Contractors who spray small, steep or wet fields cannot take a tractor in without crushing the crop or sinking. They need a crop-spraying hexacopter that two people carry on a pickup, fill at the field's edge and fly again within minutes. It must lay an even spray in fine or coarse drops, as the crop and the wind ask. It works outdoors in its own mist and is hosed down every evening. Users already own 44.4 V battery chargers and will keep them.

The maker is a small machinery firm that works aluminium and plastics. It has no means of making or working carbon laminate, and it assembles by hand.

| Need | Target or limit |
|---|---|
| Yearly volume | 150 |
| Liquid per flight | 10 litres (10 kg) |
| Mass without liquid, with battery | 15 kg at most |
| Battery supply | 44.4 V |
| Flight time, starting full | 7 minutes at least |
| Peak lift | 1.8 times the take-off weight at least |
| Spray rate in fine drops | 2 litres a minute at least; drop size adjustable in flight |
| Span with rotors turning | 2.2 m at most |
| On the pickup | 1.7 m long, 1.1 m wide, 0.65 m high at most; made ready without tools |
| Landing | three times the take-off weight, also with one side touching first |
| Refill and battery change | no tools |
| Cleaning | hosing from all sides, with no water in the electronics |

---

**1. The weight to lift**

Fifteen kilograms and 10 litres would make 25 kg. Without carbon laminate, plates and tubes are aluminium, and I estimate 17.8 kg dry, so I size for 27.8 kg, or 273 N. Lift of 1.8 times that asks 82 N of each rotor. I choose motors that give 90 N at peak, and 90 N at the hub is the load case for the arms.

**2. Rotor circle and propellers**

The rotors stand on a 1,400 mm circle with 580 mm propellers. Span is 1,980 mm, and neighbouring tips pass 120 mm apart. Propellers of 700 mm would touch. Propellers of 500 mm have 26% less disc area and need about 16% more hover power, which cuts the flight to 6.8 minutes.

**3. Arms that give four spray tracks**

With an arm straight ahead, six rotors follow only three tracks: the centre line and 606 mm to each side. Turned by 30°, they follow four, at 350 and 700 mm on each side. The atomisers hang under the arms at 90°, 150°, 270° and 330°, one per track; the other two arms would repeat tracks. An even spray isn't shown yet: the inner tracks lie 700 mm apart, the others 350 mm, so each disc's spread at working height must be measured before release.

Three rotors turn each way. Yaw comes from the four diagonal rotors.

**4. Motor and pod**

- **Speed:** the motor drives the propeller directly. At 150 rpm/V and 44.4 V it runs 6,660 rpm unloaded, above the 5,800 rpm needed at peak.
- **Torque:** 0.064 N·m/A gives 1.6 N·m at 25 A for 50 N of thrust, and 2.9 N·m at 45 A for 90 N.
- **Hover:** the full tank lies forward of centre, so the front pair carries about 47.7 N each. A stator 10 mm high is rated for 50 N, only 5% more, so all six are 15 mm high.
- **Stator:** two-thirds of the turns, in thicker wire, keep the torque per ampere. The mean turn grows from 37 to 47 mm, so the windings give off (2/3)² × 47 / 37 = 0.56 of the heat. At equal heat the torque rises by 1 / √0.56 = 1.33, to 2.1 N·m at 33 A, or 66 N: 38% above the front pair's load.
- **Bearings:** two 12 × 24 × 6 mm bearings sit in the post of a die-cast mount. Thrust ends on a 1 mm lip above them: 90 N / (π × 24 × 1 mm²) = 1.2 MPa.
- **Controller:** it sits in the closed drum below the motor. A silicone pad leads its heat into the casting.

**5. Getting six arms onto a pickup**

- **Plug-in arms** would mean parting leads and hoses at every move.
- **Arms that fold down** swing their atomiser lances, which reach 292 mm below the arm's axis, inward under the tank, where the pump hangs.
- **Arms that fold up** stand almost 900 mm high.
- **Arms that fold sideways** about a vertical pin keep the lances upright, so I take these.

The side arms fold by 90°. The front pair fold toward each other, as do the rear pair, so each of these stops at about 42°. The result is about 1.46 × 0.95 m.

At the hinge the bending is 90 N × 0.38 m = 34 N·m. If the pin side took it all, its two bushes, 38 mm apart, would see 900 N each, or 15 MPa on 6 × 10 mm. To keep the 64 mm high faces shut, the latch side needs 34 N·m / 32 mm / 2 = 530 N. An over-centre lever set to 50 N at its horns gives about 1 kN with friction of 0.15. A sprung catch guards the lever, and a disc spring makes a folded arm stay where it is put.

**6. Tubes and centre frame**

The root tube is 53.975 × 0.7 mm. At the outer clamp it carries 90 N × 0.543 m = 49 N·m, which is 34 MPa across its screw hole. The boom, 41.275 × 0.7 mm, sees 32 MPa where it leaves the hinge. Both are 6061-T6 and evenly used.

Two clamps 34 mm apart hold each arm, with a couple of about 1.4 kN. They stand between two 1.52 mm plates of 7075, 62 mm apart, which form a box.

**7. Battery in the middle, tank below**

A 16 Ah pack lifts straight out through a hatch in the upper plate. Hover draws 97 A, so 80% of its charge lasts 0.8 × 16 / 97 h = 7.9 minutes, without counting the lighter tank.

Two side tanks would need two fillers and would drain unevenly. One wide HDPE tank hangs from eight aluminium hangers between the legs. Its filler lies at the nose, clear of the battery.

**8. Legs for a one-sided landing**

Three times 273 N on four legs is 205 N each, 132 mm outside the socket: 27 N·m, or 180 MPa in a 15.875 × 0.9 mm tube. With one skid down first it is 360 MPa, and about 460 MPa in the front leg, because the full tank puts the weight some 20 mm forward between legs 146 mm apart. 6061 would bend at about 275 MPa; 7075-T6 holds to about 500 MPa. Foam sleeves cover the skid ends.

**9. Drops set by speed**

Pressure nozzles change drop size with flow. A spinning disc sets it by speed. At 12,000 rpm the 82 mm disc's rim runs at 51.5 m/s, and 0.02 N·m throws 0.02 / (51.5 × 0.041) = 0.0095 kg/s, just over 0.56 litres a minute. Four discs give 2.2. Slower discs take the pump's 5 litres a minute as coarse drops.

**10. Leads and hoses across the hinge**

Power and signal leads run inside the tubes. Two turns of each lead in the root tube pay out 67 mm; on the arm's axis the fold takes 36 × √2 = 51 mm. Foam bungs shut the body and the pods off from the open hinge. The 6 mm hoses hang outside in a strap and a clip. The pack feeds a distribution board, which carries the 200 A main fuse, and its plug is the isolator.

**Making**

- Plates, hangers and battery tray: laser-cut, the last two also bent.
- Hinge halves, levers and leg sockets: sawn from extrusions, then milled.
- Motor mounts: die-cast, with the seats machined. Six per aircraft make 900 a year.
- Blades, lances, pod covers, cups and discs: injection-moulded, with draft.
- Canopy and lower shell: vacuum-formed ASA with 3° of draft.
- Tank: rotationally moulded, with fittings welded on.
- Tees, clips and catches: sintered PA12, which needs no tool.
- Bought: motors, pump, pack, flight controller, bearings, sensors and connectors.

**Assembly and service**

1. Fit clamps, leg sockets, tray and boards to the lower plate, then the lower shell.
2. Hang the tank with its pump, using eight screws reached from the battery bay.
3. Fit legs and skids.
4. Build each arm on the bench and slide it into its clamps.
5. Fit the upper plate, tighten the clamps and plug in the leads.
6. Strap in the pack, snap on the canopy, and fit the propellers last.

To change a battery, pull off the canopy, draw the plug, open the strap and lift. Two set screws free an atomiser from its lance; its plug and hose then pull off.

**Check against the brief**

| Target | Verdict |
|---|---|
| 10 litres | Met: a block of 0.23 × 0.35 × 0.13 m, 10.5 litres, fits inside; a ledge in each flank marks the level |
| 15 kg dry | Missed: about 17.8 kg estimated. Aluminium tubes and plates are only about 1.5 kg of it, so lighter ones would not save the 2.8 kg; will the buyer accept the mass? |
| 44.4 V | Met: 12 × 3.7 V; do the users' chargers fit the pack's AS150U plug? The buyer must say |
| 7 minutes | Met by calculation, 7.9; to be flown |
| 1.8 times weight | To be tested: 540 / 273 = 2.0 for seconds at a time, if the pack holds its voltage at 270 A: 5,800 rpm takes 38.7 V before winding losses, so the sag must be worked out and the thrust measured |
| 2 litres a minute, fine | To be tested: 2.2 by calculation, before the air drag on the discs; drop size also to be tested. If drag takes over 0.0024 of each motor's 0.02 N·m, stronger ones are needed |
| Span 2.2 m | Met, 1.98 m |
| Pickup space | Met: about 1.46 × 0.95 × 0.55 m of 1.7 × 1.1 × 0.65 m; arms and blades unfold by hand |
| Landing | To be drop-tested: by calculation the front legs reach about 460 of 500 MPa, a thin margin; if one bends, its 0.9 mm wall must grow |
| No tools for refill and battery | Met: cap, canopy, plug and strap open by hand |
| Hosing | To be tested, once the belly's two open drain holes have shields against a jet from below, which the model lacks |
| 150 a year | Processes suit it; not costed |

Weak spots:

- A front motor that burns out can bring the aircraft down. Its reserve of 38% is calculated from the heat of the windings alone, without that of the iron, so it needs a heat run at the front pair's load in the hottest working air.
- The diagonal arms fold only partly.
- Leads under the tank hang about 30 mm above flat ground, so it needs a clear landing place until they get a guard or a higher run, due before release.
- The body's nose partly overhangs the filler, so it is filled by hose from the front.

Open points, which the model that follows does not yet settle:

- Motor heat: no release until the 15 mm stators have passed their heat run.
- Dry mass: no release until the buyer has accepted it.

design.py (build123d, millimetres) builds the pieces and their assembly, and ends with product, the parts list, where each made piece names the folder of its shop programs. Its other words: bodies: what moves as one, the first standing still; joins: how the copies of a body hold; joints: a tree, each at 0 in the pose drawn; stops: copies that meet at the end of a range; cables: drawn only; order: each copy with the way it comes from, and how far; show: about six seconds of the product at work; limbs: a latch, tab or flap that bends as part of its piece; carries: the load of its use; yearly: how many are made in a year; spec: the ratings, loads, sizes and flows of such a product; drives: what moves each axis; tools: tool points with their payload; balances: it walks, flies, swims or balances. Part 1 of 4:

FILE: design.py
"""Hexacopter crop sprayer: six folding arms, a hanging tank and four spinning-disc atomisers."""
import math
from functools import cache

from build123d import *


# ---- Layout. The nose and the filler cap point to -x; arms are named by their angle from +x.
ARM_Z = 456
ROTOR_R = 700
HINGE_R = 320
ARMS = [30, 90, 150, 210, 270, 330]
HAND = {30: -1, 90: 1, 150: 1, 210: -1, 270: -1, 330: 1}  # +1: the arm folds, and its rotor turns, anticlockwise
LANCE_ARMS = [90, 150, 270, 330]
PITCH = {3: 0.5, 4: 0.7, 5: 0.8}
CLEAR = {3: 3.4, 4: 4.5, 5: 5.5}
BUTTON = {3: (5.7, 1.65, 2), 4: (7.6, 2.2, 2.5), 5: (9.5, 2.75, 3)}  # ISO 7380: head, height, key
QUARTERS = [(1, 1), (-1, 1), (-1, -1), (1, -1)]
VOLTS, HOVER_AMPS, RATED_AMPS, PEAK_AMPS = 44.4, 15.6, 33, 45  # each rotor: from the pack with 10 litres aboard, and in its phases

# ---- Shells, with heights from the seam at the arm axis
SHELL_WALL, SEAM = 1.6, 0.4
BODY_R = 172
BODY_QUARTER = [(BODY_R, 28, 60), (167, 55, 12), (129.5, 120, 12), (70, 115, 55), (39, BODY_R, 12)]  # x, y, corner radius
CROWN_Z, DOME_R, CANOPY_EDGE, FLOOR_Z, FLOOR_EDGE, SHELL_DRAFT = 68, 530, 8, -45.5, 7, 3
BELLY_L, BELLY_W, BELLY_Z, BELLY_CORNER = 236, 147, -80, 18
COLLAR_D, COLLAR_NECK, COLLAR_L = 63, 58, 6
LAMP_Z, LAMP_L, LAMP_H = -13, 38, 15
LAMP_GLUE, LAMP_SEAT = 0.4, 1.1  # the glue line under the bezel, and the ledge for its window
LAMP_HOLES = [(-14, 3), (-5.5, 9), (5.5, 9), (14, 3)]  # y, diameter: two for the bezel's pegs and two for the light
HARNESS_AT, HARNESS_HOLE = (22, -48), 15
BELLY_DRAINS = [(107, 0), (-107, 0)]
STUD_X, STUD_BARB_D = 153, 8.6  # the canopy snaps on with two studs
SEAM_LIP, SEAM_BEAD = (1.5, 10), (0.7, 2, 3)  # the seal behind the seam: thickness and height; its bead's squeeze, foot and height

# ---- Centre frame
PLATE_T, PLATE_INSET = 1.52, 7
CLAMP_W, CLAMP_H, CLAMP_T = 66, 62, 6.35
CLAMP_RS, CLAMP_SCREW_Y, CLAMP_SLIT_Z, CLAMP_SLIT = (123, 157), 29, 20, 1.5
CLAMP_BORE, CLAMP_LEAD_IN = 54.2, 0.6
PACK_L, PACK_W, PACK_H, PACK_CORNER, PACK_EDGE, PACK_HANDLE = 191, 130, 78, 6, 4, (16, 100, 26)
BUFFER_L, BUFFER_H, BUFFER_T, BUFFER_GAP = 80, 34, 4, 3  # foam round the pack, squeezed into the gap
BAY_L, BAY_W, BAY_CORNER = PACK_L + 2 * BUFFER_GAP, PACK_W + 2 * BUFFER_GAP, 8
SHEET_T, BEND_R = 1.52, 2
TRAY_L, TRAY_FLANGE_L, TRAY_W, TRAY_WALL_H = BAY_L - 6, 96, 176, 12
TRAY_Z = BELLY_Z + SHELL_WALL
TRAY_H = -CLAMP_H / 2 - PLATE_T - TRAY_Z
TRAY_END_H = TRAY_H - 1
TRAY_SCREWS = [(i * 38, j * 80) for i, j in QUARTERS]
PAD_T, PAD_LAYERS = 9, 2
BELT_W, BELT_T, BELT_SLOT_X = 25, 1.5, 104.5
END_WINDOW_X, END_WINDOW = 134, (36, 40, 10)
SIDE_HATCH = [(58, BAY_W / 2, 6), (58, 98, 10), (42, 114, 10)]  # over the power board on +y, and the flight controller on -y
SIDE_BAY_Y, RISER_AT, RISER_D = 93, (44, 123), 12
# The power board, from its middle
BOARD_L, BOARD_W, BOARD_T, BOARD_POST_H = 116, 46, 2, 10
BOARD_POSTS = [*[(i * 54, j * 18.5) for i, j in QUARTERS], (0, 18.5)]
BOARD_Z = -CLAMP_H / 2 + BOARD_POST_H
MOTOR_SOCKETS = {30: (40, 12), 90: (-12, 12), 150: (-40, 12), 210: (-26, 12), 270: (12, 12), 330: (26, 12)}
AS150_PINS, XT60_PINS, XT30_PINS = (20, 7), (7.2, 4.5), (5, 2.7)  # pitch and hole of the AMASS sockets
BATTERY_SOCKET, MONITOR_SOCKET = (26, -12), (-30, -1.5)
FUSE_AT, FUSE_PITCH, FUSE_NUT_HOLE, FUSE_TAB_T = (-16, -15), 30, 6.9, 1  # MIDI bolt-down fuse on M5
AUX_SOCKETS = [(-52, 6), (-52, -7)]  # pump, step-down module

TUBE_WALL = 0.7
ROOT_D, ROOT_FROM, ROOT_TO = 53.975, 117, 301
BOOM_D, BOOM_FROM, BOOM_TO = 41.275, 348, 624
BOOM_SEAT = 41.4
BOOM_SCREW_X, DOG_D, DOG_L, DOG_HOLE = 38, 2.5, 1.25, 2.6  # two flush dog-point screws clock and pin the boom in the hinge
LEAD_D, SIGNAL_D = 4, 3
ROOT_BUNG_R, ROOT_LEADS_R, ROOT_LEADS_STEP = 124, 20.5, 17  # where the leads enter the root tube
STRAP_R, STRAP_W, STRAP_D = 190, 15, 58.5
STRAP_BORE, COLLAR_BORE = 51.2, 52.4  # stretched over the root tube by 5 and 3 per cent
HOSE_D, HOSE_DROP = 6, 32

# ---- Hinge, from the butt faces on the arm axis, with the pin on +y
LEAF_T, LEAF_H, LEAF_LATCH_Y = 9, 64, -30
LEAF_POCKET = (52, 56, 8, 6)  # width, height, corner, depth
PIN_Y, PIN_D = 36, 6
EAR_R, EAR_GAP, KNUCKLE_R, KNUCKLE_H, FOLD_STOP = 7.5, 50, 6, 48, 7.6
HINGE_BUSH = (PIN_D, 8, 10)  # bore, outside and length of the knuckle's two wrapped bushes
# A disc spring presses the knuckle against a fibre washer with 460 N: 1.1 N m of friction keeps a folded arm where it is put
FOLD_WASHER_T = (EAR_GAP - KNUCKLE_H) / 2
FOLD_SPRING_OD, FOLD_SPRING_ID, FOLD_SPRING_T, FOLD_SPRING_FREE, FOLD_SPRING_FITTED = 12.5, 6.2, 0.7, 1, 0.85
CUFF_D, CUFF_END, CUFF_SEAT, CUFF_FLOOR, CUFF_SCREW_X = 56.3, -43, 54.15, ROOT_TO - HINGE_R, -25
CUFF_PROFILE = [(CUFF_D / 2 - 0.3, CUFF_END), (CUFF_D / 2, CUFF_END + 0.3), (CUFF_D / 2, -LEAF_T)]  # radius, x
CUFF_INSIDE = [(CUFF_SEAT / 2 + 0.3, CUFF_END), (CUFF_SEAT / 2, CUFF_END + 0.5), (CUFF_SEAT / 2, CUFF_FLOOR), (25.8, CUFF_FLOOR), (25.8, -11), (24.8, -10), (24.8, 1)]
NUT_RING_D, NUT_RING_BORE, NUT_RING_L, SLEEVE_BORE = 52.4, 44, 10, 46
CUFF_SCREWS = [(0, 5), (-90, 5), (180, 5), (90, 4)]  # turn from the top, thread; the last holds the safety catch
LATCH_AT = (3, -38)
BARREL_R, BARREL_H, LATCH_PIN_D = 6, 30, 5
TOOTH_BACK, TOOTH_T, TOOTH_TIP, TOOTH_H = -8.5, 5, -42.5, 24
# A hardened anvil in the lever bears on the flat point of a locked screw in the tooth, whose rim lies past dead centre; it is set for 50 N at the horns
OVER_CENTRE, LATCH_SCREW_TIP, ANVIL_D, ANVIL_L, ANVIL_HOLE = 1.5, 2.5, 5, 5, 5.1
LATCH_SCREW_Y = LATCH_AT[1] - OVER_CENTRE + LATCH_SCREW_TIP / 2
# A sprung catch on the cuff hooks over the lever between its horns
CROTCH_X, CATCH_W, CATCH_T, CATCH_BASE_T, CATCH_HOOK, CATCH_GAP, CATCH_ANGLE = -50, 10, 1.3, 3.5, 1.3, 0.5, 10
SLEEVE_END, SLEEVE_FLOOR, SLEEVE_WEB = 60, BOOM_FROM - HINGE_R, 3
SLEEVE_PROFILE = [(24.5, LEAF_T), (24.5, 40), (23, 55), (23, SLEEVE_END - 0.6), (22.4, SLEEVE_END)]  # radius, x
SLEEVE_INSIDE = [(19, -1), (19, SLEEVE_FLOOR), (BOOM_SEAT / 2, SLEEVE_FLOOR), (BOOM_SEAT / 2, SLEEVE_END - 0.5), (BOOM_SEAT / 2 + 0.5, SLEEVE_END)]
LEVER_H, LEVER_GAP, LEVER_EYE_R, GRIP_Y = 60, 31.2, 7.5, -42
GRIP_XS, GRIP_ZS, GROOVE_W, GROOVE_DEPTH = [-22, -27, -32, -37, -42], [-15, -9, -3, 3, 9, 15], 0.794, 0.4
FOLD_ANGLE, LATCH_ANGLE = 90, 90
PIN_FIT, PIN_TAP, WASHER_M4_T = PIN_D - 0.03, 10, 0.8

# ---- Motor pod, from the rotor axis at the height of the arm axis
BAND_R, DRUM_R, MOUTH_R, MOUTH_Z, POD_DECK_Z, CAST_WALL = 57, 52.5, 55.1, -22, 47, 1.5
SOCKET_D, SOCKET_END, SOCKET_FLOOR, SOCKET_SCREW_X = 45, -142, BOOM_TO - ROTOR_R, -103
CHEEK_Y, CHEEK_H, CHEEK_END, SPOT_FACE = 25.5, 20, -130, (11, 0.5)
CLIP_X, CLIP_L = -87, 10
POST_D, POST_TOP, STATOR_Z, STATOR_D, STATOR_H = 30, 70, 54, 92, 15
BEARING_BORE, BEARING_D, BEARING_W, BEARING_ZS, LIP_D = 12, 24, 6, (39, 63), 20  # 6901
BEARING_SEAT, POST_END = BEARING_D - 0.015, 35.8  # N7, for bearings with C3 play
RETAINER_GROOVE, RETAINER_T, RETAINER_BORE = (25.2, 1.3), 1.2, 21.4  # under the lower bearing
COVER_BOSSES = [(47.4, a) for a in (0, 120, 240)]
COVER_SEAT_Z, POD_BOTTOM, COVER_R, COVER_WALL, LANCE_FLOOR = -17, -28, 53, 2, 2.7
BUNG_R, BUNG_T, BUNG_HOLES = 611, 5, [(4.5, LEAD_D), (-4.5, LEAD_D), (13, SIGNAL_D)]  # y and diameter of the leads in the boom
THERMAL_PAD_T = 3.5  # squeezed to 3
ESC_BOSSES = [(39, a) for a in (60, 180, 300)]
ESC_D, ESC_HOLE, ESC_T, ESC_Z = 87, 36, 1.6, 42.5
PHASE_SLOT, PHASE_LEAD_D = (18, 6), 2.4
BRIDGE_R, PHASE_PADS, SUPPLY_PADS, SIGNAL_SOCKETS = 35.5, (26.5, 6, 2.4), (-35, 18, 3), [(-20, 29.5), (-8, 36)]  # on the motor board; pads: x, pitch, hole
BELL_Z, BELL_TOP, BELL_FLOOR, BELL_SKIN, BELL_BOSS_R = 48, 78, 71, 1.2, 22
RING_D, RING_H = 98.6, 19
BELL_OUTSIDE = [(51.7, BELL_Z), (50.4, BELL_TOP - 2.5), (47.9, BELL_TOP, 2.5)]
BELL_INSIDE = [(RING_D / 2 + 0.425, BELL_Z), (RING_D / 2 + 0.025, BELL_Z + 0.4), (RING_D / 2 + 0.025, BELL_FLOOR)]
BELL_RECESS_R = 47.5
SHAFT_HEAD_D, SHAFT_BORE, SHAFT_BORE_L, SHAFT_END = 16, 8, 36, 36
CIRCLIP_GROOVE = (11.5, 1.1)  # DIN 471, 12 x 1
SHAFT_SEATS = [(6.003, SHAFT_END + 0.4), (6.003, BELL_FLOOR), (6.02, BELL_FLOOR + 0.5), (6.02, BELL_TOP)]  # ground: k5 for the bearings, 0.04 tight in the bell
SHAFT_PROFILE = [(5.6, SHAFT_END), *SHAFT_SEATS, (SHAFT_HEAD_D / 2, BELL_TOP), (SHAFT_HEAD_D / 2, BELL_TOP + 1.6), (SHAFT_HEAD_D / 2 - 0.4, BELL_TOP + 2)]

# ---- Propeller, from the top of the bell, with the blades along x
HUB_SCREWS = [(i * 6.5, j * 16.5) for i, j in QUARTERS]
HUB_T, HUB_PAD_T, HUB_END_X, HUB_END_D, HUB_CENTRE_D = 2.5, 4, 44, 36, 46
PIVOT_X, PIVOT_D, ROOT_W, ROOT_T, WASHER_T = 31, 8, 26, 6, 0.5
BLADE_BUSH = (PIVOT_D, 10, ROOT_T)
# A wave spring in a groove round each pivot presses the blade against the cap with 15 N
WAVE_WASHER_OD, WAVE_WASHER_ID, WAVE_WASHER_T, WAVE_WASHER_HIGH = 12.6, 10, 0.2, 0.8
SPRING_GROOVE_D, SPRING_SEAT_Z = 13, HUB_PAD_T - 0.6
SHIM_Z = SPRING_SEAT_Z + WAVE_WASHER_HIGH
CAP_Z = SHIM_Z + ROOT_T + 2 * WASHER_T
STOP_POST = (5, 5)
CAP_T, LINK_T, LINK_L, LINK_W = 1.7, 3.42, 112, 24
# From the pivot: station, leading edge, trailing edge, their heights, thickness
BLADE_ROWS = [(27, 11, -11, -1.4, -1.4, 5.7), (34, 11, -11.5, -1.1, -1.7, 5.6), (47, 11, -17, 0, -3.5, 5), (62, 11.4, -28, 1.2, -7.1, 4.5),
              (80, 12, -41, 1.8, -11.5, 4.4), (100, 12.3, -49, 2, -14, 4.4), (122, 12.3, -47, 2, -12.5, 4.2), (150, 12, -40, 1.8, -9, 3.7),
              (185, 11, -31, 1.5, -5.5, 3), (220, 9.6, -22, 1.2, -3, 2.4), (245, 8, -15, 1, -1.6, 1.9), (254, 6, -10.5, 0.8, -1, 1.7), (259, 2, -5, 0.3, -0.4, 1.5)]
BLADE_EDGE = 1

# ---- Lance and atomiser, with heights from the arm axis
LANCE_TOP_D, LANCE_END_D, LANCE_WALL, LANCE_STEP_Z, LANCE_END_Z = 20, 32, 1.8, -174, -186
LANCE_FLANGE_R, LANCE_SCREW_Y, LANCE_PILOT, HOSE_ENTRY_Z = 19, 14.5, 2.4, -70
HOUSING_BORE, HOUSING_FLOOR, HOUSING_END = 34.5, -244, -247
HOUSING_OUTSIDE = [(17.5, HOUSING_END), (18.5, HOUSING_END + 1), (18.5, -240), (22, -228, 22.3), (18.5, -216, 22.3), (18.5, LANCE_STEP_Z - 0.4), (18.1, LANCE_STEP_Z)]
HOUSING_INSIDE = [(HOUSING_BORE / 2 + 0.3, LANCE_STEP_Z), (HOUSING_BORE / 2, LANCE_STEP_Z - 0.3), (HOUSING_BORE / 2, HOUSING_FLOOR)]
HOUSING_RECESS_D, HOUSING_RECESS = 39, (-235, -221)
DISC_MOTOR_D, DISC_MOTOR_L, DISC_SHAFT_D, DISC_MOTOR_SCREW_Y, NIPPLE_X, HOUSING_DRAIN = 20, 34, 4, 7, -13.2, 2.5
STEM_D, STEM_TOP = 4, -200  # the hose nipple's barb stands above the motor
DISC_PLUG_X, DISC_PLUG_D, DISC_PLUG_SEAT = 6, 5, 3
HOUSING_SCREW_Z = -180  # two flush set screws in the lance pin the housing
CUP_TOP, CUP_THROAT_Z, CUP_RIM_Z, DISC_D, DISC_WALL = -238, -269, -280, 82, 1.5
DISC_TEETH, TOOTH_GAP_H = 48, 7
DISC_Z = CUP_RIM_Z - TOOTH_GAP_H
DISC_HUB_TOP, DISC_HUB_SEAT, DISC_HUB_TAP, SET_SCREW_Z = -250, 16, 10, -255
DISC_HUB_PROFILE = [(5, DISC_HUB_TOP), (5.5, DISC_HUB_TOP - 0.5), (5.5, DISC_Z + 2), (9, DISC_Z + 2), (9, DISC_Z)]
DISC_PILOT_D, DISC_PILOT_END = 7, DISC_Z - 1.9  # centres the disc, and keeps the screw from crushing it
DISC_PILOT = [(DISC_PILOT_D / 2, DISC_Z), (DISC_PILOT_D / 2, DISC_PILOT_END + 0.3), (DISC_PILOT_D / 2 - 0.3, DISC_PILOT_END)]

# ---- Landing gear
SKID_Y, SKID_Z, SKID_L, SKID_D = 215, 20, 496, 19.05
LEG_X, LEG_LEAN, LEG_D, LEG_WALL = 73, 18, 15.875, 0.9
LEG_FROM, LEG_TO = 11, 446  # along the leg from the skid's axis
TEE_L, TEE_D, TEE_NECK_D, TEE_NECK_L, TEE_SCREW, TEE_FLATS = 38, 25, 20.5, 35, 21, 19
FOAM_D, FOAM_BORE, FOAM_L = 40, 18.5, 155
PLUG_PROFILE = [(8.1, -12), (8.5, -11), (8.5, 0), (13, 0), (13, 1.2), (12.2, 2)]
LEG_BLOCK_W, LEG_BLOCK_Y, LEG_BLOCK_SCREWS = 20, (68.5, 109), [(-5, 103), (5, 103)]
LEG_BOSS_R, LEG_ROOF, LEG_FOOT_H, LEG_HEAD_W, LEG_WEB = 10.5, 9, 6, 12, 1.8
LEG_PLUG_D, LEG_PLUG_L, LEG_HEAD_D, LEG_HEAD_H, LEG_TIP_D = 13.8, 10, 15.5, 2, 7
DRILL_POINT = 118

# ---- Tank, with heights from its widest line
TANK_Z, TANK_WALL = 208, 2.5
TANK_SECTION = [(38, -56, 30), (70, -69, 25), (106, -69, 20), (141, -33, 25), (151, 0, 25), (113, 112, 14)]  # y, z, corner radius
TANK_NOSE, TANK_TAIL, SHOULDER_Z, CHANNEL_Z, HUMP_Z, KEEL_Z = -236, 140, 112, 89, 135, -56
FILLER_X, FILLER_BORE, OUTLET_X, OUTLET_BORE = -175, 46, -132, 12
FILLER_HOLE, OUTLET_HOLE, PILOT_L, PILOT_PLAY = 50, 16, TANK_WALL, 0.2  # the fittings' pilots in the tank's wall
SUMP_Z, SUMP_W = TANK_SECTION[1][1], 40  # a cross channel drains both troughs of the floor to the outlet
LEVEL_X, LEVEL_Z, LEVEL_MARK = -110, 38, (30, 0.7)  # length and depth of the ledge in each flank that marks 10 litres
NECK_D, NECK_PITCH, NECK_H = 56, 2, 22
NECK_PROFILE = [(NECK_D / 2 - 2, NECK_H), (NECK_D / 2, NECK_H - 2), (NECK_D / 2, 3), (30, 3), (30, 0)]
FILLER_CAP_D, FILLER_CAP_Z, FILLER_FLUTES = 73, 6, 10
FILLER_CAP_OUTSIDE = [(FILLER_CAP_D / 2, FILLER_CAP_Z), (FILLER_CAP_D / 2, 33), (FILLER_CAP_D / 2 - 2, 35), (6, 43)]
OUTLET_L, OUTLET_THREAD, OUTLET_PITCH, OUTLET_THREAD_L, OUTLET_RELIEF = 50, 20, 1.5, 13, (17.6, 3)
OUTLET_PROFILE = [(OUTLET_THREAD / 2 - 1, -OUTLET_L), (OUTLET_THREAD / 2, -OUTLET_L + 1), (OUTLET_THREAD / 2, -OUTLET_L + OUTLET_THREAD_L), (12, -OUTLET_L + OUTLET_THREAD_L), (12, -3), (16, -3), (16, 0)]
HANGER_XS, HANGER_W, HANGER_T, HANGER_BEND_R, HANGER_FOOT_Y, HANGER_TOP_Y = [-62, -8, 46, 88], 20, 2.28, 2.5, 42, 59
BUCKLE_AT, BUCKLE_FRAME, BUCKLE_WINDOW = 15, (20, 30, 3), (8, 14, 1.5)  # along the slope from the foot; length, width, corner
GRID_X, GRID_L, GRID_W = 20, 216, 108
# Blind bosses are spin-welded into the tank's wall, so that no insert meets the liquid
BOSS_HOLE, BOSS_FLANGE_D, BOSS_FLANGE, BOSS_L = 13, 16, 2, 10.5
INSERT_L, INSERT_HOLE, INSERT_DEPTH = 8, 5.6, 9.5
GRID_Z = TANK_Z + CHANNEL_Z + BOSS_FLANGE
HANGER_H = ARM_Z + BELLY_Z - GRID_Z - SHEET_T
KEEL = TANK_Z + KEEL_Z - BOSS_FLANGE
PUMP_AT, PUMP_TILT, PUMP_SIZE = (62, 0, 102), 19, (82, 104, 38)  # the middle of its top face
PUMP_SCREWS = [(8 + i * 18, j * 15) for i, j in QUARTERS]
BRACKET_W, BRACKET_WEBS, BRACKET_FEET = 48, (26, 100), [(x, y) for x in (12, 118) for y in (-15, 15)]
RADAR_X, MANIFOLD_X, UNIT_SCREW_Y = -195, -22, 24
STRAINER_PORT, SPOUT_THREAD, SPOUT_L = (22.5, -6, -18), 10, 9  # M10 x 1
MAIN_HOSE_D, MAIN_BORE, PUSH_IN_D = 8, 6, 11
METER = Pos(-56, -12, 61) * Rot(0, -18, 12)


def half_section(points):
    """A section to revolve about z: points are (radius, z), or (radius, z, arc radius) where an arc leads to them."""
    with BuildSketch(Plane.XZ) as section:
        with BuildLine():
            for a, b in zip(points, points[1:] + points[:1]):
                if len(b) > 2:
                    RadiusArc(a[:2], b[:2], -b[2])
                else:
                    Line(a[:2], b[:2])
        make_face()
    return section.sketch


def on_axis(profile, bore=0):
    """A turned outside, closed along the axis or along a bore."""
    return half_section([(bore / 2, profile[0][1]), *profile, (bore / 2, profile[-1][1])])


def rounded_outline(corners, plane=Plane.XY):
    """A polygon of (u, v) or (u, v, corner radius)."""
    with BuildSketch(plane) as outline:
        Polygon(*[c[:2] for c in corners], align=None)
        for u, v, radius in [c for c in corners if len(c) > 2 and c[2]]:
            fillet(outline.vertices().sort_by_distance((u, v, 0))[0], radius)
    return outline.sketch


def both_sides(half):
    return [*half, *[(-c[0], *c[1:]) for c in reversed(half)]]


def all_round(quarter):
    half = both_sides(quarter)
    return [*half, *[(c[0], -c[1], *c[2:]) for c in reversed(half)]]


def polar(radius, angle):
    return radius * math.cos(math.radians(angle)), radius * math.sin(math.radians(angle))


def bent_strip(path, width, thickness=SHEET_T, radius=BEND_R):
    """Sheet along a path of (x, z) through the middle of its thickness, centred on y."""
    with BuildPart() as strip:
        with BuildLine(Plane.XZ) as middle:
            FilletPolyline(*path, radius=radius + thickness / 2)
        with BuildSketch(Plane(middle.line @ 0, x_dir=(0, 1, 0), z_dir=middle.line % 0)):
            Rectangle(width, thickness)
        sweep()
    return strip.part


def leg_point(along, i=1, j=1):
    out, up = polar(along, 90 + LEG_LEAN)
    return Vector(i * LEG_X, j * (SKID_Y + out), SKID_Z + up)


def leg_y(height):
    return SKID_Y - (height - SKID_Z) * math.tan(math.radians(LEG_LEAN))


UP = (Align.CENTER, Align.CENTER, Align.MIN)
DOWN = (Align.CENTER, Align.CENTER, Align.MAX)


# ======== Body

@cache
def body_plan(inset=0):
    with BuildSketch() as plan:
        add(rounded_outline(all_round(BODY_QUARTER)))
        if inset:
            offset(amount=-inset)
    return plan.sketch


@cache
def canopy_body(wall=0):
    """The outside of the canopy, or with a wall its inside: six lobes under a shallow dome."""
    with BuildPart() as canopy:
        extrude(body_plan(wall), CROWN_Z + 1, dir=(0, 0, 1), taper=SHELL_DRAFT)
        with Locations((0, 0, CROWN_Z - DOME_R)):
            Sphere(DOME_R - wall, rotation=(0, -90, 180), mode=Mode.INTERSECT)
        fillet(canopy.faces().filter_by(GeomType.SPHERE).edges(), CANOPY_EDGE - wall)
    return canopy.part


@cache
def lower_body(wall=0):
    """The outside of the lower shell with its battery belly, or with a wall its inside."""
    with BuildPart() as shell:
        extrude(body_plan(wall), -FLOOR_Z - wall, dir=(0, 0, -1), taper=SHELL_DRAFT)
        fillet(shell.edges().group_by(Axis.Z)[0], FLOOR_EDGE - wall)
        with BuildSketch(Plane.XY.offset(BELLY_Z + wall)):
            RectangleRounded(BELLY_L - 2 * wall, BELLY_W - 2 * wall, BELLY_CORNER - wall)
        extrude(amount=FLOOR_Z - BELLY_Z + 4, taper=-SHELL_DRAFT)
        fillet(shell.edges().group_by(Axis.Z)[0], 5 - wall)
        floor = shell.faces().filter_by(Plane.XY).filter_by_position(Axis.Z, FLOOR_Z - 1, FLOOR_Z + 2)[0]
        fillet(floor.inner_wires()[0].edges(), 2 + wall)
    return shell.part


def seam_and_notches():
    with BuildPart() as notches:
        with PolarLocations(BODY_R, len(ARMS), ARMS[0]):
            Cylinder(COLLAR_NECK / 2, 20, rotation=(0, 90, 0))
        Box(3 * BODY_R, 3 * BODY_R, SEAM)
    return notches.part


def make_canopy():
    with BuildPart() as canopy:
        add(canopy_body())
        add(canopy_body(SHELL_WALL), mode=Mode.SUBTRACT)
        add(seam_and_notches(), mode=Mode.SUBTRACT)
    return canopy.part


def seam_seal(angle):
    """The length of sealing strip between two arms: its fin is squeezed in the seam, and each shell slides over a bead of its lip."""
    (thick, high), (squeeze, foot, bead) = SEAM_LIP, SEAM_BEAD
    with BuildPart() as seal:
        for side in (1, -1):
            extrude(body_plan(SHELL_WALL), high / 2, dir=(0, 0, side), taper=SHELL_DRAFT)
            extrude(body_plan(SHELL_WALL - squeeze + 0.1).moved(Pos(0, 0, side * foot)), bead, dir=(0, 0, side), taper=22)
        extrude(body_plan(0.3), 0.75 * SEAM, both=True)
        extrude(body_plan(SHELL_WALL + thick), high, both=True, mode=Mode.SUBTRACT)
        with PolarLocations(BODY_R, len(ARMS), ARMS[0]):
            Cylinder(COLLAR_NECK / 2, 20, rotation=(0, 90, 0), mode=Mode.SUBTRACT)
    return seal.solids().sort_by_distance((*polar(BODY_R, angle), 0))[0]


HANGER_TOPS = [(x, j * HANGER_TOP_Y) for x in HANGER_XS for j in (1, -1)]
HANGER_FEET = [(x, j * HANGER_FOOT_Y) for x in HANGER_XS for j in (1, -1)]
LEG_HOLE = 17


def make_lower_shell():
    with BuildPart() as shell:
        add(lower_body())
        add(lower_body(SHELL_WALL), mode=Mode.SUBTRACT)
        add(seam_and_notches(), mode=Mode.SUBTRACT)
        with BuildSketch(Plane.YZ):
            for y, d in LAMP_HOLES:
                with Locations((y, LAMP_Z)):
                    Circle(d / 2)
        extrude(amount=BODY_R + 5, both=True, mode=Mode.SUBTRACT)
        with BuildSketch(Plane.XY.offset(BELLY_Z)):
            with Locations(*HANGER_TOPS, *BELLY_DRAINS):
                Circle(CLEAR[4] / 2)
            with Locations(HARNESS_AT):
                Circle(HARNESS_HOLE / 2)
        extrude(amount=5, both=True, mode=Mode.SUBTRACT)
        for i, j in QUARTERS:
            with Locations((i * LEG_X, j * leg_y(ARM_Z + FLOOR_Z), FLOOR_Z)):
                Cylinder(LEG_HOLE / 2, 14, rotation=(j * LEG_LEAN, 0, 0), mode=Mode.SUBTRACT)
    return shell.part


RUBBER_GROMMET_HOLE = 12  # hole in the panel
RUBBER_GROMMET_T = 1.5  # panel thickness
RUBBER_GROMMET_BORE = 8  # bore, for the cable
RUBBER_GROMMET_OD = 16  # flange diameter
RUBBER_GROMMET_F = 2  # flange thickness, each side
RUBBER_GROMMET_H = 5.5  # height over all
RUBBER_GROMMET_SKIN = 0  # skin that closes the bore at the outer face, 0 if open
STUD_Z = CLAMP_H / 2 + PLATE_T + RUBBER_GROMMET_F


def make_rubber_grommet_grommet():
    with BuildPart() as grommet:
        with Locations((0, 0, RUBBER_GROMMET_F / 2), (0, 0, -RUBBER_GROMMET_T - RUBBER_GROMMET_F / 2)):
            Cylinder(RUBBER_GROMMET_OD / 2, RUBBER_GROMMET_F)
        fillet(grommet.edges(), 0.4 * RUBBER_GROMMET_F)
        with Locations((0, 0, -RUBBER_GROMMET_T / 2)):
            Cylinder(RUBBER_GROMMET_HOLE / 2, RUBBER_GROMMET_T)  # the groove that the panel sits in
        with Locations((0, 0, RUBBER_GROMMET_F - RUBBER_GROMMET_SKIN)):
            Cylinder(RUBBER_GROMMET_BORE / 2, RUBBER_GROMMET_H - RUBBER_GROMMET_SKIN, align=(Align.CENTER, Align.CENTER, Align.MAX), mode=Mode.SUBTRACT)
        rims = grommet.edges().filter_by(GeomType.CIRCLE).filter_by(lambda e: abs(e.radius - RUBBER_GROMMET_BORE / 2) < 0.01).sort_by(Axis.Z)
        fillet(rims[:1] if RUBBER_GROMMET_SKIN else rims, 0.2 * RUBBER_GROMMET_F)
    return grommet.part


def make_canopy_stud():
    """Bonded under the canopy; its barb snaps through a grommet in the upper plate. z = 0 is the top of the grommet."""
    with BuildPart() as stud:
        revolve(on_axis([(2, -11.5), (STUD_BARB_D / 2, -7.8), (STUD_BARB_D / 2, -7), (4, -5.5), (4, 0), (6.5, 0), (6.5, 3), (8, 5), (8, 25)]), Axis.Z)
        with Locations((-STUD_X, 0, CROWN_Z - DOME_R - STUD_Z)):
            Sphere(DOME_R - SHELL_WALL, rotation=(0, -90, 180), mode=Mode.INTERSECT)
    return stud.part


def lamp_face(inset):
    half, high = LAMP_L / 2 - 1.3 * inset, LAMP_H / 2 - inset
    return rounded_outline([(half, 0, 2), (half - high * 0.8, high, 2), (high * 0.8 - half, high, 2), (-half, 0, 2), (high * 0.8 - half, -high, 2), (half - high * 0.8, -high, 2)])


def make_lamp_bezel():
    """z = 0 is glued to the shell, and two pegs locate it there."""
    with BuildPart() as bezel:
        extrude(lamp_face(0), 2.6, dir=(0, 0, 1))
        with GridLocations(2 * LAMP_HOLES[-1][0], 0, 2, 1):
            Cylinder(LAMP_HOLES[-1][1] / 2 - 0.25, SHELL_WALL - 0.2, align=DOWN)
        extrude(lamp_face(1.9).moved(Pos(0, 0, LAMP_SEAT)), 2, dir=(0, 0, 1), mode=Mode.SUBTRACT)
        with BuildSketch():
            SlotOverall(21, 8)
        extrude(amount=3, mode=Mode.SUBTRACT)
    return bezel.part


def make_lamp_window():
    with BuildPart() as window:
        extrude(lamp_face(2.05), 2, dir=(0, 0, 1))
    return window.part


def clamp_screws(radii=CLAMP_RS, offsets=(CLAMP_SCREW_Y, -CLAMP_SCREW_Y)):
    return [tuple(Vector(r, y).rotate(Axis.Z, a))[:2] for a in ARMS for r in radii for y in offsets]


def plate_outline():
    with BuildSketch() as plate:
        add(body_plan(PLATE_INSET))
        with PolarLocations(sum(CLAMP_RS) / 2, len(ARMS), ARMS[0]):
            SlotOverall(36, 16, rotation=90, mode=Mode.SUBTRACT)
        with Locations(*clamp_screws()):
            Circle(CLEAR[3] / 2, mode=Mode.SUBTRACT)
    return plate.sketch


LEG_SCREWS = [(i * LEG_X + x, j * y) for i, j in QUARTERS for x, y in LEG_BLOCK_SCREWS]


def make_lower_plate():
    with BuildPart() as plate:
        with BuildSketch():
            add(plate_outline())
            RectangleRounded(BAY_L, BAY_W, BAY_CORNER, mode=Mode.SUBTRACT)
            with GridLocations(2 * LEG_X, 2 * leg_y(ARM_Z - CLAMP_H / 2 - PLATE_T / 2), 2, 2):
                SlotOverall(LEG_HOLE + 1.5, LEG_HOLE, rotation=90, mode=Mode.SUBTRACT)
            with Locations(*TRAY_SCREWS, *LEG_SCREWS):
                Circle(CLEAR[4] / 2, mode=Mode.SUBTRACT)
            with Locations((0, SIDE_BAY_Y)):
                with Locations(*BOARD_POSTS):
                    Circle(CLEAR[3] / 2, mode=Mode.SUBTRACT)
                RectangleRounded(56, 24, 8, mode=Mode.SUBTRACT)
            with GridLocations(2 * RISER_AT[0], 2 * RISER_AT[1], 2, 2):
                Circle(RISER_D / 2, mode=Mode.SUBTRACT)
            with GridLocations(2 * BELT_SLOT_X, 0, 2, 1):
                SlotCenterToCenter(BELT_W, 2.5, rotation=90, mode=Mode.SUBTRACT)
            with GridLocations(2 * END_WINDOW_X, 0, 2, 1):
                RectangleRounded(*END_WINDOW, mode=Mode.SUBTRACT)
        extrude(amount=PLATE_T)
    return plate.part


def make_upper_plate():
    """The pack lifts straight out through its hatch, whose side bays give fingers room at the plugs."""
    with BuildPart() as plate:
        with BuildSketch():
            add(plate_outline())
            add(rounded_outline(all_round([(BAY_L / 2, BAY_W / 2, BAY_CORNER), *SIDE_HATCH])), mode=Mode.SUBTRACT)
            with Locations(*clamp_screws(CLAMP_RS[1:], [0])):
                Circle(CLEAR[3] / 2, mode=Mode.SUBTRACT)
            with Locations(*LEG_SCREWS):
                Circle(CLEAR[4] / 2, mode=Mode.SUBTRACT)
            with GridLocations(2 * STUD_X, 0, 2, 1):
                Circle(RUBBER_GROMMET_HOLE / 2, mode=Mode.SUBTRACT)
            with Locations((END_WINDOW_X - 6, 0)):
                RectangleRounded(22, 46, 10, mode=Mode.SUBTRACT)
        extrude(amount=PLATE_T)
    return plate.part


CLAMP_TAP, CLAMP_PINCH_TAP = 10, 25


def clamp_outline(bore=CLAMP_BORE):
    with BuildSketch() as outline:
        RectangleRounded(CLAMP_W, CLAMP_H, 1)
        Circle(bore / 2, mode=Mode.SUBTRACT)
        with Locations((CLAMP_W / 2, CLAMP_SLIT_Z)):
            Rectangle(CLAMP_W / 2, CLAMP_SLIT, mode=Mode.SUBTRACT)
    return outline.sketch


def make_root_clamp():
    """A slit ring round the arm, y up and the lead-in outward; the long screw from the upper plate draws the slit shut."""
    with BuildPart() as clamp:
        extrude(clamp_outline(), CLAMP_T / 2, both=True)
        with Locations((0, 0, CLAMP_T / 2)):
            Cone(CLAMP_BORE / 2, CLAMP_BORE / 2 + CLAMP_LEAD_IN, CLAMP_LEAD_IN, align=DOWN, mode=Mode.SUBTRACT)
        with Locations(Plane.XZ.offset(CLAMP_H / 2)):
            with GridLocations(2 * CLAMP_SCREW_Y, 0, 2, 1):
                Hole(1.5, CLAMP_TAP)
                Hole(1.25, CLAMP_TAP + 2)
        with Locations(Plane.ZX.offset(CLAMP_H / 2)):
            Hole(1.5, 6)
            with Locations((0, -CLAMP_SCREW_Y)):
                Hole(1.5, CLAMP_TAP)
                Hole(1.25, CLAMP_TAP + 2)
            with Locations((0, CLAMP_SCREW_Y)):
                Hole(CLEAR[3] / 2, CLAMP_H / 2 - CLAMP_SLIT_Z)
                Hole(1.5, CLAMP_PINCH_TAP)
                Hole(1.25, CLAMP_PINCH_TAP + 2)
    return clamp.part


CLINCH_HOLE = 5.4
TRAY_PATH = both_sides([(-TRAY_W / 2, TRAY_H - SHEET_T / 2), (-(BAY_W + SHEET_T) / 2, TRAY_H - SHEET_T / 2), (-(BAY_W + SHEET_T) / 2, SHEET_T / 2)])
TRAY_END_PATH = both_sides([(-(BAY_L + SHEET_T) / 2, TRAY_END_H), (-(BAY_L + SHEET_T) / 2, SHEET_T / 2)])


def tray_openings():
    with BuildSketch() as openings:
        with Locations(*HANGER_TOPS):
            Circle(CLEAR[4] / 2)
        with Locations(HARNESS_AT):
            Circle(HARNESS_HOLE / 2)
        with GridLocations(60, 0, 3, 1):
            RectangleRounded(48, 60, 8)
    return openings.sketch


def make_battery_tray():
    """A hat section under the lower plate, with a tab at each end: the pack stands in it, and the tank hangs from its floor."""
    with BuildPart() as tray:
        add(bent_strip(TRAY_PATH, TRAY_L), rotation=(0, 0, 90))
        with Locations((0, 0, TRAY_WALL_H)):
            with GridLocations(TRAY_FLANGE_L + 100, 0, 2, 1):
                Box(100, TRAY_W + 2, TRAY_H, align=UP, mode=Mode.SUBTRACT)
        add(bent_strip(TRAY_END_PATH, BUFFER_L))
        extrude(tray_openings(), SHEET_T, mode=Mode.SUBTRACT)
        with Locations(*[(x, y, TRAY_H) for x, y in TRAY_SCREWS]):
            Hole(CLINCH_HOLE / 2, SHEET_T)
    return tray.part


def make_battery_pad():
    """Foam under the pack; the notch takes the belly socket and its leads."""
    with BuildPart() as pad:
        with BuildSketch():
            RectangleRounded(PACK_L - 8, 104, 6)
            with Locations((HARNESS_AT[0] - 60, HARNESS_AT[1])):
                RectangleRounded(146, 24, 8, mode=Mode.SUBTRACT)
            with GridLocations(90, 0, 2, 1):
                RectangleRounded(54, 36, 8, mode=Mode.SUBTRACT)
        extrude(amount=PAD_T)
    return pad.part


def make_pack_buffer():
    """Foam on each wall of the tray; it stands up past the edge of the lower plate, so that no metal meets the pack."""
    with BuildPart() as buffer:
        with BuildSketch():
            RectangleRounded(BUFFER_L, BUFFER_H, 4)
        extrude(amount=BUFFER_T)
    return buffer.part


def make_power_board():
    with BuildPart() as board:
        with BuildSketch():
            RectangleRounded(BOARD_L, BOARD_W, 4)
            with Locations(*BOARD_POSTS):
                Circle(3.2 / 2, mode=Mode.SUBTRACT)
            for places, turn, (pitch, d) in (([BATTERY_SOCKET], 0, AS150_PINS), ([FUSE_AT], 0, (FUSE_PITCH, FUSE_NUT_HOLE)),
                                             (MOTOR_SOCKETS.values(), 90, XT60_PINS), (AUX_SOCKETS, 90, XT30_PINS)):
                with Locations(*[Pos(place) * Rot(0, 0, turn) for place in places]):
                    with GridLocations(pitch, 0, 2, 1):
                        Circle(d / 2, mode=Mode.SUBTRACT)
        extrude(amount=BOARD_T)
    return board.part


# ======== Arms

CUFF_SCREW_PLAY = 0.2


def cuff_screw_holes(x, play):
    with BuildPart() as holes:
        for turn, d in CUFF_SCREWS:
            with Locations(Pos(x, 0, 0) * Rot(turn, 0, 0) * Pos(0, 0, NUT_RING_BORE / 2 - 1)):
                Cylinder((d + play) / 2, 8, align=UP)
    return holes.part


def make_root_tube():
    with BuildPart() as tube:
        with BuildSketch(Plane.YZ):
            Circle(ROOT_D / 2)
            Circle(ROOT_D / 2 - TUBE_WALL, mode=Mode.SUBTRACT)
        extrude(amount=ROOT_TO - ROOT_FROM)
        with Locations((CLAMP_RS[1] - ROOT_FROM, 0, 0)):
            Cylinder(1.6, ROOT_D + 2, mode=Mode.SUBTRACT)
        add(cuff_screw_holes(HINGE_R + CUFF_SCREW_X - ROOT_FROM, CUFF_SCREW_PLAY), mode=Mode.SUBTRACT)
    return tube.part


def make_nut_ring():
    """Glued into the root tube, it takes the screws that pass through the cuff and the tube."""
    with BuildPart() as nut:
        Cylinder(NUT_RING_D / 2, NUT_RING_L, rotation=(0, 90, 0))
        chamfer(nut.edges().filter_by(GeomType.CIRCLE).sort_by(Axis.X)[0], 0.5)
        Cylinder(NUT_RING_BORE / 2, NUT_RING_L, rotation=(0, 90, 0), mode=Mode.SUBTRACT)
        add(cuff_screw_holes(0, 0), mode=Mode.SUBTRACT)
    return nut.part


def make_root_bung():
    """Closed-cell foam, glued into the root tube round the leads: it shuts the body off from the open hinge."""
    with BuildPart() as bung:
        with BuildSketch():
            Circle(ROOT_D / 2 - TUBE_WALL - 0.05)
            for turn, d in ((-ROOT_LEADS_STEP, LEAD_D), (0, LEAD_D), (ROOT_LEADS_STEP, SIGNAL_D)):
                with Locations(polar(ROOT_LEADS_R, turn)):
                    Circle(d / 2, mode=Mode.SUBTRACT)
        extrude(amount=BUNG_T)
    return bung.part


def make_boom_tube():
    with BuildPart() as tube:
        with BuildSketch(Plane.YZ):
            Circle(BOOM_D / 2)
            Circle(BOOM_D / 2 - TUBE_WALL, mode=Mode.SUBTRACT)
        extrude(amount=BOOM_TO - BOOM_FROM)
        with Locations((ROTOR_R + SOCKET_SCREW_X - BOOM_FROM, 0, 0)):
            Cylinder(2.1, BOOM_D + 2, rotation=(90, 0, 0), mode=Mode.SUBTRACT)
        with Locations((HINGE_R + BOOM_SCREW_X - BOOM_FROM, 0, 0)):
            Cylinder(DOG_HOLE / 2, BOOM_D + 2, mode=Mode.SUBTRACT)
    return tube.part


def make_boom_bung():
    """Closed-cell foam, glued into the boom's end round the leads: it shuts the pod off from the open hinge."""
    with BuildPart() as bung:
        with BuildSketch():
            Circle(BOOM_D / 2 - TUBE_WALL - 0.05)
            for y, d in BUNG_HOLES:
                with Locations((y, 0)):
                    Circle(d / 2, mode=Mode.SUBTRACT)
        extrude(amount=BUNG_T)
    return bung.part


def make_root_collar():
    """Rubber; z = 0 lies on the shells, whose notches close round the neck."""
    grip = COLLAR_BORE / 2
    with BuildPart() as collar:
        revolve(half_section([(grip, -6), (COLLAR_NECK / 2, -6), (COLLAR_NECK / 2 + 0.1, 0), (COLLAR_D / 2, 0), (COLLAR_D / 2 - 0.1, 2.5),
                              (COLLAR_D / 2 - 2.9, COLLAR_L, 3.5), (grip, COLLAR_L)]), Axis.Z)
    return collar.part


def make_hose_strap():
    """A rubber band round the root tube, with an eye on -y for the hose."""
    with BuildPart() as strap:
        with BuildSketch():
            Circle(STRAP_D / 2)
            with Locations((0, -HOSE_DROP)):
                Circle(HOSE_D / 2 + 2.2)
            fillet(vertices().filter_by_position(Axis.Y, -HOSE_DROP, -20), 3)
            Circle(STRAP_BORE / 2, mode=Mode.SUBTRACT)
            with Locations((0, -HOSE_DROP)):
                Circle(HOSE_D / 2 + 0.2, mode=Mode.SUBTRACT)
        extrude(amount=STRAP_W)
    return strap.part


def leaf_pocket():
    with BuildSketch(Plane.YZ) as pocket:
        with Locations((-1, 0)):
            RectangleRounded(*LEAF_POCKET[:3])
    return pocket.sketch

def inner_leaf_section():
    """The leaf as it is extruded: ear on +y, latch tooth on -y."""
    front = TOOTH_BACK + TOOTH_T
    with BuildSketch() as section:
        Polygon((0, LEAF_LATCH_Y), (0, PIN_Y), (-EAR_R, PIN_Y), (-LEAF_T, PIN_Y - EAR_R), (-LEAF_T, LEAF_LATCH_Y), (TOOTH_BACK, LEAF_LATCH_Y), (TOOTH_BACK, TOOTH_TIP + 2.5),
                (TOOTH_BACK + 0.8, TOOTH_TIP), (front - 1, TOOTH_TIP), (front, TOOTH_TIP + 1), (front, LEAF_LATCH_Y), align=None)
        with Locations((0, PIN_Y)):
            Circle(EAR_R)
    return section.sketch


def make_inner_leaf():
    with BuildPart() as leaf:
        extrude(inner_leaf_section(), LEAF_H / 2, dir=(0, 0, 1), both=True)
        with Locations((0, PIN_Y - FOLD_STOP, 0)):
            Box(30, 20, EAR_GAP, align=(Align.CENTER, Align.MIN, Align.CENTER), mode=Mode.SUBTRACT)
        with Locations((0, LEAF_LATCH_Y, 0)):
            with Locations((0, 0, TOOTH_H / 2 + 15), (0, 0, -TOOTH_H / 2 - 15)):
                Box(30, 20, 30, align=(Align.CENTER, Align.MAX, Align.CENTER), mode=Mode.SUBTRACT)
        revolve(on_axis(CUFF_PROFILE).rotate(Axis.Y, 90), Axis.X)
        revolve(on_axis(CUFF_INSIDE).rotate(Axis.Y, 90), Axis.X, mode=Mode.SUBTRACT)
        extrude(leaf_pocket(), -LEAF_POCKET[3], mode=Mode.SUBTRACT)
        with Locations((0, LATCH_SCREW_Y, 0)):
            Cylinder(2, 2 * LEAF_T, rotation=(0, 90, 0), mode=Mode.SUBTRACT)
        with Locations((0, PIN_Y, 0)):
            Cylinder(PIN_D / 2, LEAF_H, mode=Mode.SUBTRACT)
        add(cuff_screw_holes(CUFF_SCREW_X, CUFF_SCREW_PLAY), mode=Mode.SUBTRACT)
    return leaf.part


OUTER_LEAF_Y = PIN_Y - EAR_R - 0.5


def outer_leaf_section():
    """The leaf as it is extruded: the knuckle on +y has a heel that stops the fold, and the barrel on -y carries the lever."""
    with BuildSketch() as section:
        Polygon((0, LATCH_AT[1]), (LEAF_T, LATCH_AT[1]), (LEAF_T, OUTER_LEAF_Y), (KNUCKLE_R, PIN_Y - 4), (KNUCKLE_R, PIN_Y), (0, PIN_Y), align=None)
        Polygon((0, PIN_Y - 2), (0, PIN_Y + KNUCKLE_R), (1.5 - FOLD_STOP, PIN_Y + KNUCKLE_R), (-FOLD_STOP, PIN_Y + KNUCKLE_R - 1.5), (-FOLD_STOP, PIN_Y + 1), (-4, PIN_Y - 2), align=None)
        with Locations((0, PIN_Y)):
            Circle(KNUCKLE_R)
        with Locations(LATCH_AT):
            Circle(BARREL_R)
    return section.sketch


def make_outer_leaf():
    with BuildPart() as leaf:
        extrude(outer_leaf_section(), LEAF_H / 2, dir=(0, 0, 1), both=True)
        for y, keep, side in ((OUTER_LEAF_Y, KNUCKLE_H, Align.MIN), (LEAF_LATCH_Y, BARREL_H, Align.MAX)):
            with Locations((0, y, keep / 2 + 15), (0, y, -keep / 2 - 15)):
                Box(30, 20, 30, align=(Align.CENTER, side, Align.CENTER), mode=Mode.SUBTRACT)
        revolve(on_axis(SLEEVE_PROFILE).rotate(Axis.Y, 90), Axis.X)
        revolve(on_axis(SLEEVE_INSIDE).rotate(Axis.Y, 90), Axis.X, mode=Mode.SUBTRACT)
        extrude(leaf_pocket(), LEAF_POCKET[3], mode=Mode.SUBTRACT)
        with BuildSketch(Plane.YZ):
            Circle(SLEEVE_BORE / 2)
        extrude(amount=SLEEVE_FLOOR - SLEEVE_WEB, mode=Mode.SUBTRACT)
        with Locations((0, PIN_Y, 0)):
            Cylinder(HINGE_BUSH[1] / 2, LEAF_H, mode=Mode.SUBTRACT)
        with Locations((BOOM_SCREW_X, 0, 0)):
            Cylinder(2, LEAF_H, mode=Mode.SUBTRACT)
        with Locations((*LATCH_AT, 0)):
            Cylinder(LATCH_PIN_D / 2 + 0.015, LEAF_H, mode=Mode.SUBTRACT)
    return leaf.part


def lever_section():
    """The lever as it is extruded, lying shut; the heel behind its eye stops it when open."""
    (x, y), reach = LATCH_AT, LEAF_LATCH_Y - LATCH_AT[1]
    with BuildSketch() as section:
        add(rounded_outline([(x, y + LEVER_EYE_R), (-3, LEAF_LATCH_Y), (-14, LEAF_LATCH_Y, 4), (-22, -38.5, 10), (-49, -38.5, 20), (-63, -43.5, 12), (-75, -36.5, 0.8),
                             (-77, -39, 0.8), (-64, -47, 15), (-49, GRIP_Y, 15), (-17, GRIP_Y, 15), (-6, y - LEVER_EYE_R, 15), (x + reach, y - LEVER_EYE_R, 3), (x + reach, y - 1), (x + 4, y + 2)]))
        with Locations(LATCH_AT):
            Circle(LEVER_EYE_R)
    return section.sketch


def lever_face():
    """Seen from the side: a waist, two horns, and the window that drops over the tooth."""
    half = [(-LEAF_T, LEVER_GAP / 2, 2.2), (14, LEVER_GAP / 2), (14, LEVER_H / 2), (-25, LEVER_H / 2, 25), (-43, 19, 30), (-62, 23.5, 30), (-80, 23), (-80, 20), (-63, 19, 14), (CROTCH_X, 9, 14)]
    return rounded_outline([*half, *[(c[0], -c[1], *c[2:]) for c in reversed(half)]], Plane.XZ)


GRIP_LINES = [((x, -17), (x, 17)) for x in GRIP_XS] + [((GRIP_XS[0] + 2, z), (GRIP_XS[-1] - 4, z)) for z in GRIP_ZS]


def make_latch_lever():
    with BuildPart() as lever:
        extrude(lever_section(), LEVER_H / 2, dir=(0, 0, 1), both=True)
        extrude(lever_face(), 60, dir=(0, -1, 0), mode=Mode.INTERSECT)
        with BuildSketch(Plane.XZ.offset(-GRIP_Y)):
            for a, b in GRIP_LINES:
                middle = (Vector(a) + Vector(b)) / 2
                SlotCenterPoint(middle, b, GROOVE_W)
        extrude(amount=GROOVE_DEPTH, both=True, mode=Mode.SUBTRACT)
        with Locations((*LATCH_AT, 0)):
            Cylinder(LATCH_PIN_D / 2 - 0.01, LEVER_H, mode=Mode.SUBTRACT)
        with Locations(Plane.YZ.offset(-LEAF_T)):
            with Locations((LATCH_AT[1], 0)):
                Hole(ANVIL_HOLE / 2, ANVIL_L)
    return lever.part


CATCH_ROOT = (CROTCH_X - CATCH_GAP - CATCH_T / 2, -CUFF_D / 2 - CATCH_BASE_T)


def make_safety_catch():
    """The lever's crotch pushes the hook aside as it shuts; a thumb does so to open it."""
    (x, base), hook_y = CATCH_ROOT, GRIP_Y - 0.9
    front, back = x + CATCH_T / 2, x - CATCH_T / 2
    with BuildPart() as catch:
        outline = rounded_outline([(CUFF_SCREW_X + 5, -ROOT_D / 2 + 1), (CUFF_SCREW_X + 5, base, 1), (front, base, 1), (front, hook_y), (CROTCH_X + CATCH_HOOK, hook_y),
                                   (CROTCH_X + CATCH_HOOK, hook_y - 0.6), (front, hook_y - 4), (back, hook_y - 4, 0.6), (back, -ROOT_D / 2 + 1)])
        extrude(outline, CATCH_W / 2, both=True)
        revolve(on_axis([(ROOT_D / 2, back - 1), (ROOT_D / 2, CUFF_END - 0.3), (CUFF_D / 2, CUFF_END - 0.3), (CUFF_D / 2, 0)]).rotate(Axis.Y, 90), Axis.X, mode=Mode.SUBTRACT)
        with Locations((CUFF_SCREW_X, base, 0)):
            Cylinder(4.2 / 2, 3 * CATCH_BASE_T, rotation=(90, 0, 0), mode=Mode.SUBTRACT)
    return catch.part


def make_hinge_pin():
    with BuildPart() as pin:
        Cylinder(PIN_FIT / 2, LEAF_H)
        chamfer(pin.edges().filter_by(GeomType.CIRCLE), 0.3)
        with Locations(Plane.XY.offset(LEAF_H / 2), Plane.YX.offset(LEAF_H / 2)):
            Hole(2, PIN_TAP)
            Hole(1.65, PIN_TAP + 2)
    return pin.part


# ======== Motor pod

def pod_room():
    """The inside of the motor mount, as the die's core forms it."""
    under = POD_DECK_Z - CAST_WALL
    with BuildPart() as room:
        revolve(on_axis([(MOUTH_R, MOUTH_Z), (MOUTH_R - 0.55, 4), (DRUM_R - CAST_WALL, 6.8), (DRUM_R - CAST_WALL - 0.8, under - 1.5), (DRUM_R - CAST_WALL - 2.3, under, 1.5)]), Axis.Z)
        revolve(half_section([(0, POST_END), (14.7, POST_END), (15.2, under - 1), (16.2, under), (0, under)]), Axis.Z, mode=Mode.SUBTRACT)
        for radius, angle in COVER_BOSSES:
            with BuildSketch(Plane.XY.offset(COVER_SEAT_Z)):
                with Locations(Pos(polar(radius + 3.2, angle)) * Rot(0, 0, angle)):
                    SlotOverall(12, 5.6)
            extrude(amount=under - COVER_SEAT_Z, taper=-0.8, mode=Mode.SUBTRACT)
        with Locations(*[(*polar(*boss), ESC_Z) for boss in ESC_BOSSES]):
            Cone(3.5, 4, under - ESC_Z, align=UP, mode=Mode.SUBTRACT)
        revolve(on_axis([(11.65, POST_END), (11.05, POST_TOP - 2), (9.5, POST_TOP - 2), (9.3, POST_TOP + 0.4)]), Axis.Z)
        with BuildSketch(Plane.XY.offset(POD_DECK_Z)):
            with Locations((PHASE_PADS[0], 0)):
                SlotOverall(*PHASE_SLOT, rotation=90)
        extrude(amount=-CAST_WALL, taper=-5)
    return room.part


def socket_room():
    """The arm socket and the cable way behind it, as the die's slide forms them."""
    with BuildPart() as room:
        revolve(on_axis([(BOOM_SEAT / 2 - 0.3, SOCKET_END), (BOOM_SEAT / 2 - 1.2, SOCKET_FLOOR - 0.4)]).rotate(Axis.Y, 90), Axis.X)
        with BuildSketch(Plane.YZ.offset(SOCKET_FLOOR - 0.4)):
            SlotOverall(38.4, 33)
        extrude(amount=32, taper=2)
    return room.part


@cache
def mount_casting():
    with BuildPart() as mount:
        revolve(on_axis([(BAND_R - 0.45, MOUTH_Z), (BAND_R, 0), (BAND_R - 0.15, 5), (DRUM_R, 8.2), (DRUM_R - 0.8, POD_DECK_Z - 0.6), (DRUM_R - 1.4, POD_DECK_Z),
                         (17.6, POD_DECK_Z), (16.6, POD_DECK_Z + 1), (16.3, STATOR_Z + 0.3), (15.6, STATOR_Z + 0.3), (15.3, POST_TOP + 0.4)]), Axis.Z)
        revolve(on_axis([(SOCKET_D / 2, SOCKET_END), (SOCKET_D / 2, SOCKET_FLOOR + 1.5), (18, SOCKET_FLOOR + 4)]).rotate(Axis.Y, 90), Axis.X)
        with BuildSketch(Plane.YZ.offset(SOCKET_FLOOR)):
            SlotOverall(43, 37)
        extrude(amount=32)
        cheeks = rounded_outline([(-44, CHEEK_Y), (CHEEK_END + 3, CHEEK_Y, 3), (CHEEK_END, 18), (CHEEK_END, -18), (CHEEK_END + 3, -CHEEK_Y, 3), (-44, -CHEEK_Y)])
        extrude(cheeks, CHEEK_H / 2, both=True, taper=3)
        with BuildSketch(Plane.XY.offset(SOCKET_D / 2 - 2)):
            with Locations((SOCKET_SCREW_X, 0)):
                RectangleRounded(52, 14, 3)
        extrude(amount=2.4, taper=5)
        add(pod_room(), mode=Mode.SUBTRACT)
        add(socket_room(), mode=Mode.SUBTRACT)
    return mount.part


def make_motor_mount():
    with BuildPart() as mount:
        add(mount_casting())
        revolve(half_section([(POST_D / 2, STATOR_Z), (20, STATOR_Z), (20, POST_TOP + 1), (0, POST_TOP + 1), (0, POST_TOP), (POST_D / 2 - 0.4, POST_TOP), (POST_D / 2, POST_TOP - 0.4)]), Axis.Z, mode=Mode.SUBTRACT)
        revolve(on_axis([(BEARING_SEAT / 2 + 0.4, POST_END), (BEARING_SEAT / 2, POST_END + 0.4), (BEARING_SEAT / 2, BEARING_ZS[1] + BEARING_W),
                         (LIP_D / 2, BEARING_ZS[1] + BEARING_W), (LIP_D / 2, POST_TOP)]), Axis.Z, mode=Mode.SUBTRACT)
        with Locations((0, 0, BEARING_ZS[0])):
            Cylinder(RETAINER_GROOVE[0] / 2, RETAINER_GROOVE[1], align=DOWN, mode=Mode.SUBTRACT)
        revolve(on_axis([(BOOM_SEAT / 2 + 0.4, SOCKET_END), (BOOM_SEAT / 2, SOCKET_END + 0.4), (BOOM_SEAT / 2, SOCKET_FLOOR)]).rotate(Axis.Y, 90), Axis.X, mode=Mode.SUBTRACT)
        with Locations(*[(*polar(*boss), COVER_SEAT_Z) for boss in COVER_BOSSES]):
            Hole(1.5, 8)
            Hole(1.25, 10)
        with Locations(*[(*polar(*boss), ESC_Z) for boss in ESC_BOSSES]):
            Hole(1.5, 8)
        with Locations((SOCKET_SCREW_X, 0, 0)):
            Cylinder(2, 60, rotation=(90, 0, 0), mode=Mode.SUBTRACT)
            with Locations((0, CHEEK_Y, 0), (0, -CHEEK_Y, 0)):
                Cylinder(SPOT_FACE[0] / 2, 2 * SPOT_FACE[1], rotation=(90, 0, 0), mode=Mode.SUBTRACT)
    return mount.part


SEAL_R = MOUTH_R - 1.7


def cover_room(floor):
    """The dished inside of the pod cover, with three cored bosses."""
    with BuildPart() as room:
        revolve(on_axis([(COVER_R - 3.2, POD_BOTTOM + floor), (COVER_R - 2.2, POD_BOTTOM + floor + 1, 1), (SEAL_R - 1.8, COVER_SEAT_Z)]), Axis.Z)
        with Locations(*[(*polar(*boss), POD_BOTTOM) for boss in COVER_BOSSES]):
            Cone(4.9, 4.6, COVER_SEAT_Z - POD_BOTTOM, align=UP, mode=Mode.SUBTRACT)
    return room.part


def cover_screw_wells():
    with BuildPart() as wells:
        with Locations(*[(*polar(*boss), POD_BOTTOM) for boss in COVER_BOSSES]):
            Cone(3.15, 3.05, COVER_SEAT_Z - POD_BOTTOM - COVER_WALL, align=UP)
            Cylinder(CLEAR[3] / 2, COVER_SEAT_Z - POD_BOTTOM, align=UP)
    return wells.part


def pod_cover(floor):
    with BuildPart() as cover:
        revolve(on_axis([(COVER_R - 1.7, POD_BOTTOM), (COVER_R - 0.2, POD_BOTTOM + 1.5, 1.5), (COVER_R, MOUTH_Z), (MOUTH_R - 0.25, MOUTH_Z), (MOUTH_R - 0.3, MOUTH_Z + 1.8),
                         (SEAL_R, MOUTH_Z + 1.8), (SEAL_R - 0.05, COVER_SEAT_Z)]), Axis.Z)
        add(cover_room(floor), mode=Mode.SUBTRACT)
        add(cover_screw_wells(), mode=Mode.SUBTRACT)
    return cover.part


def make_blank_cover():
    return pod_cover(COVER_WALL)


LANCE_LEAD_HOLE, LANCE_LEAD_D = 9, 3
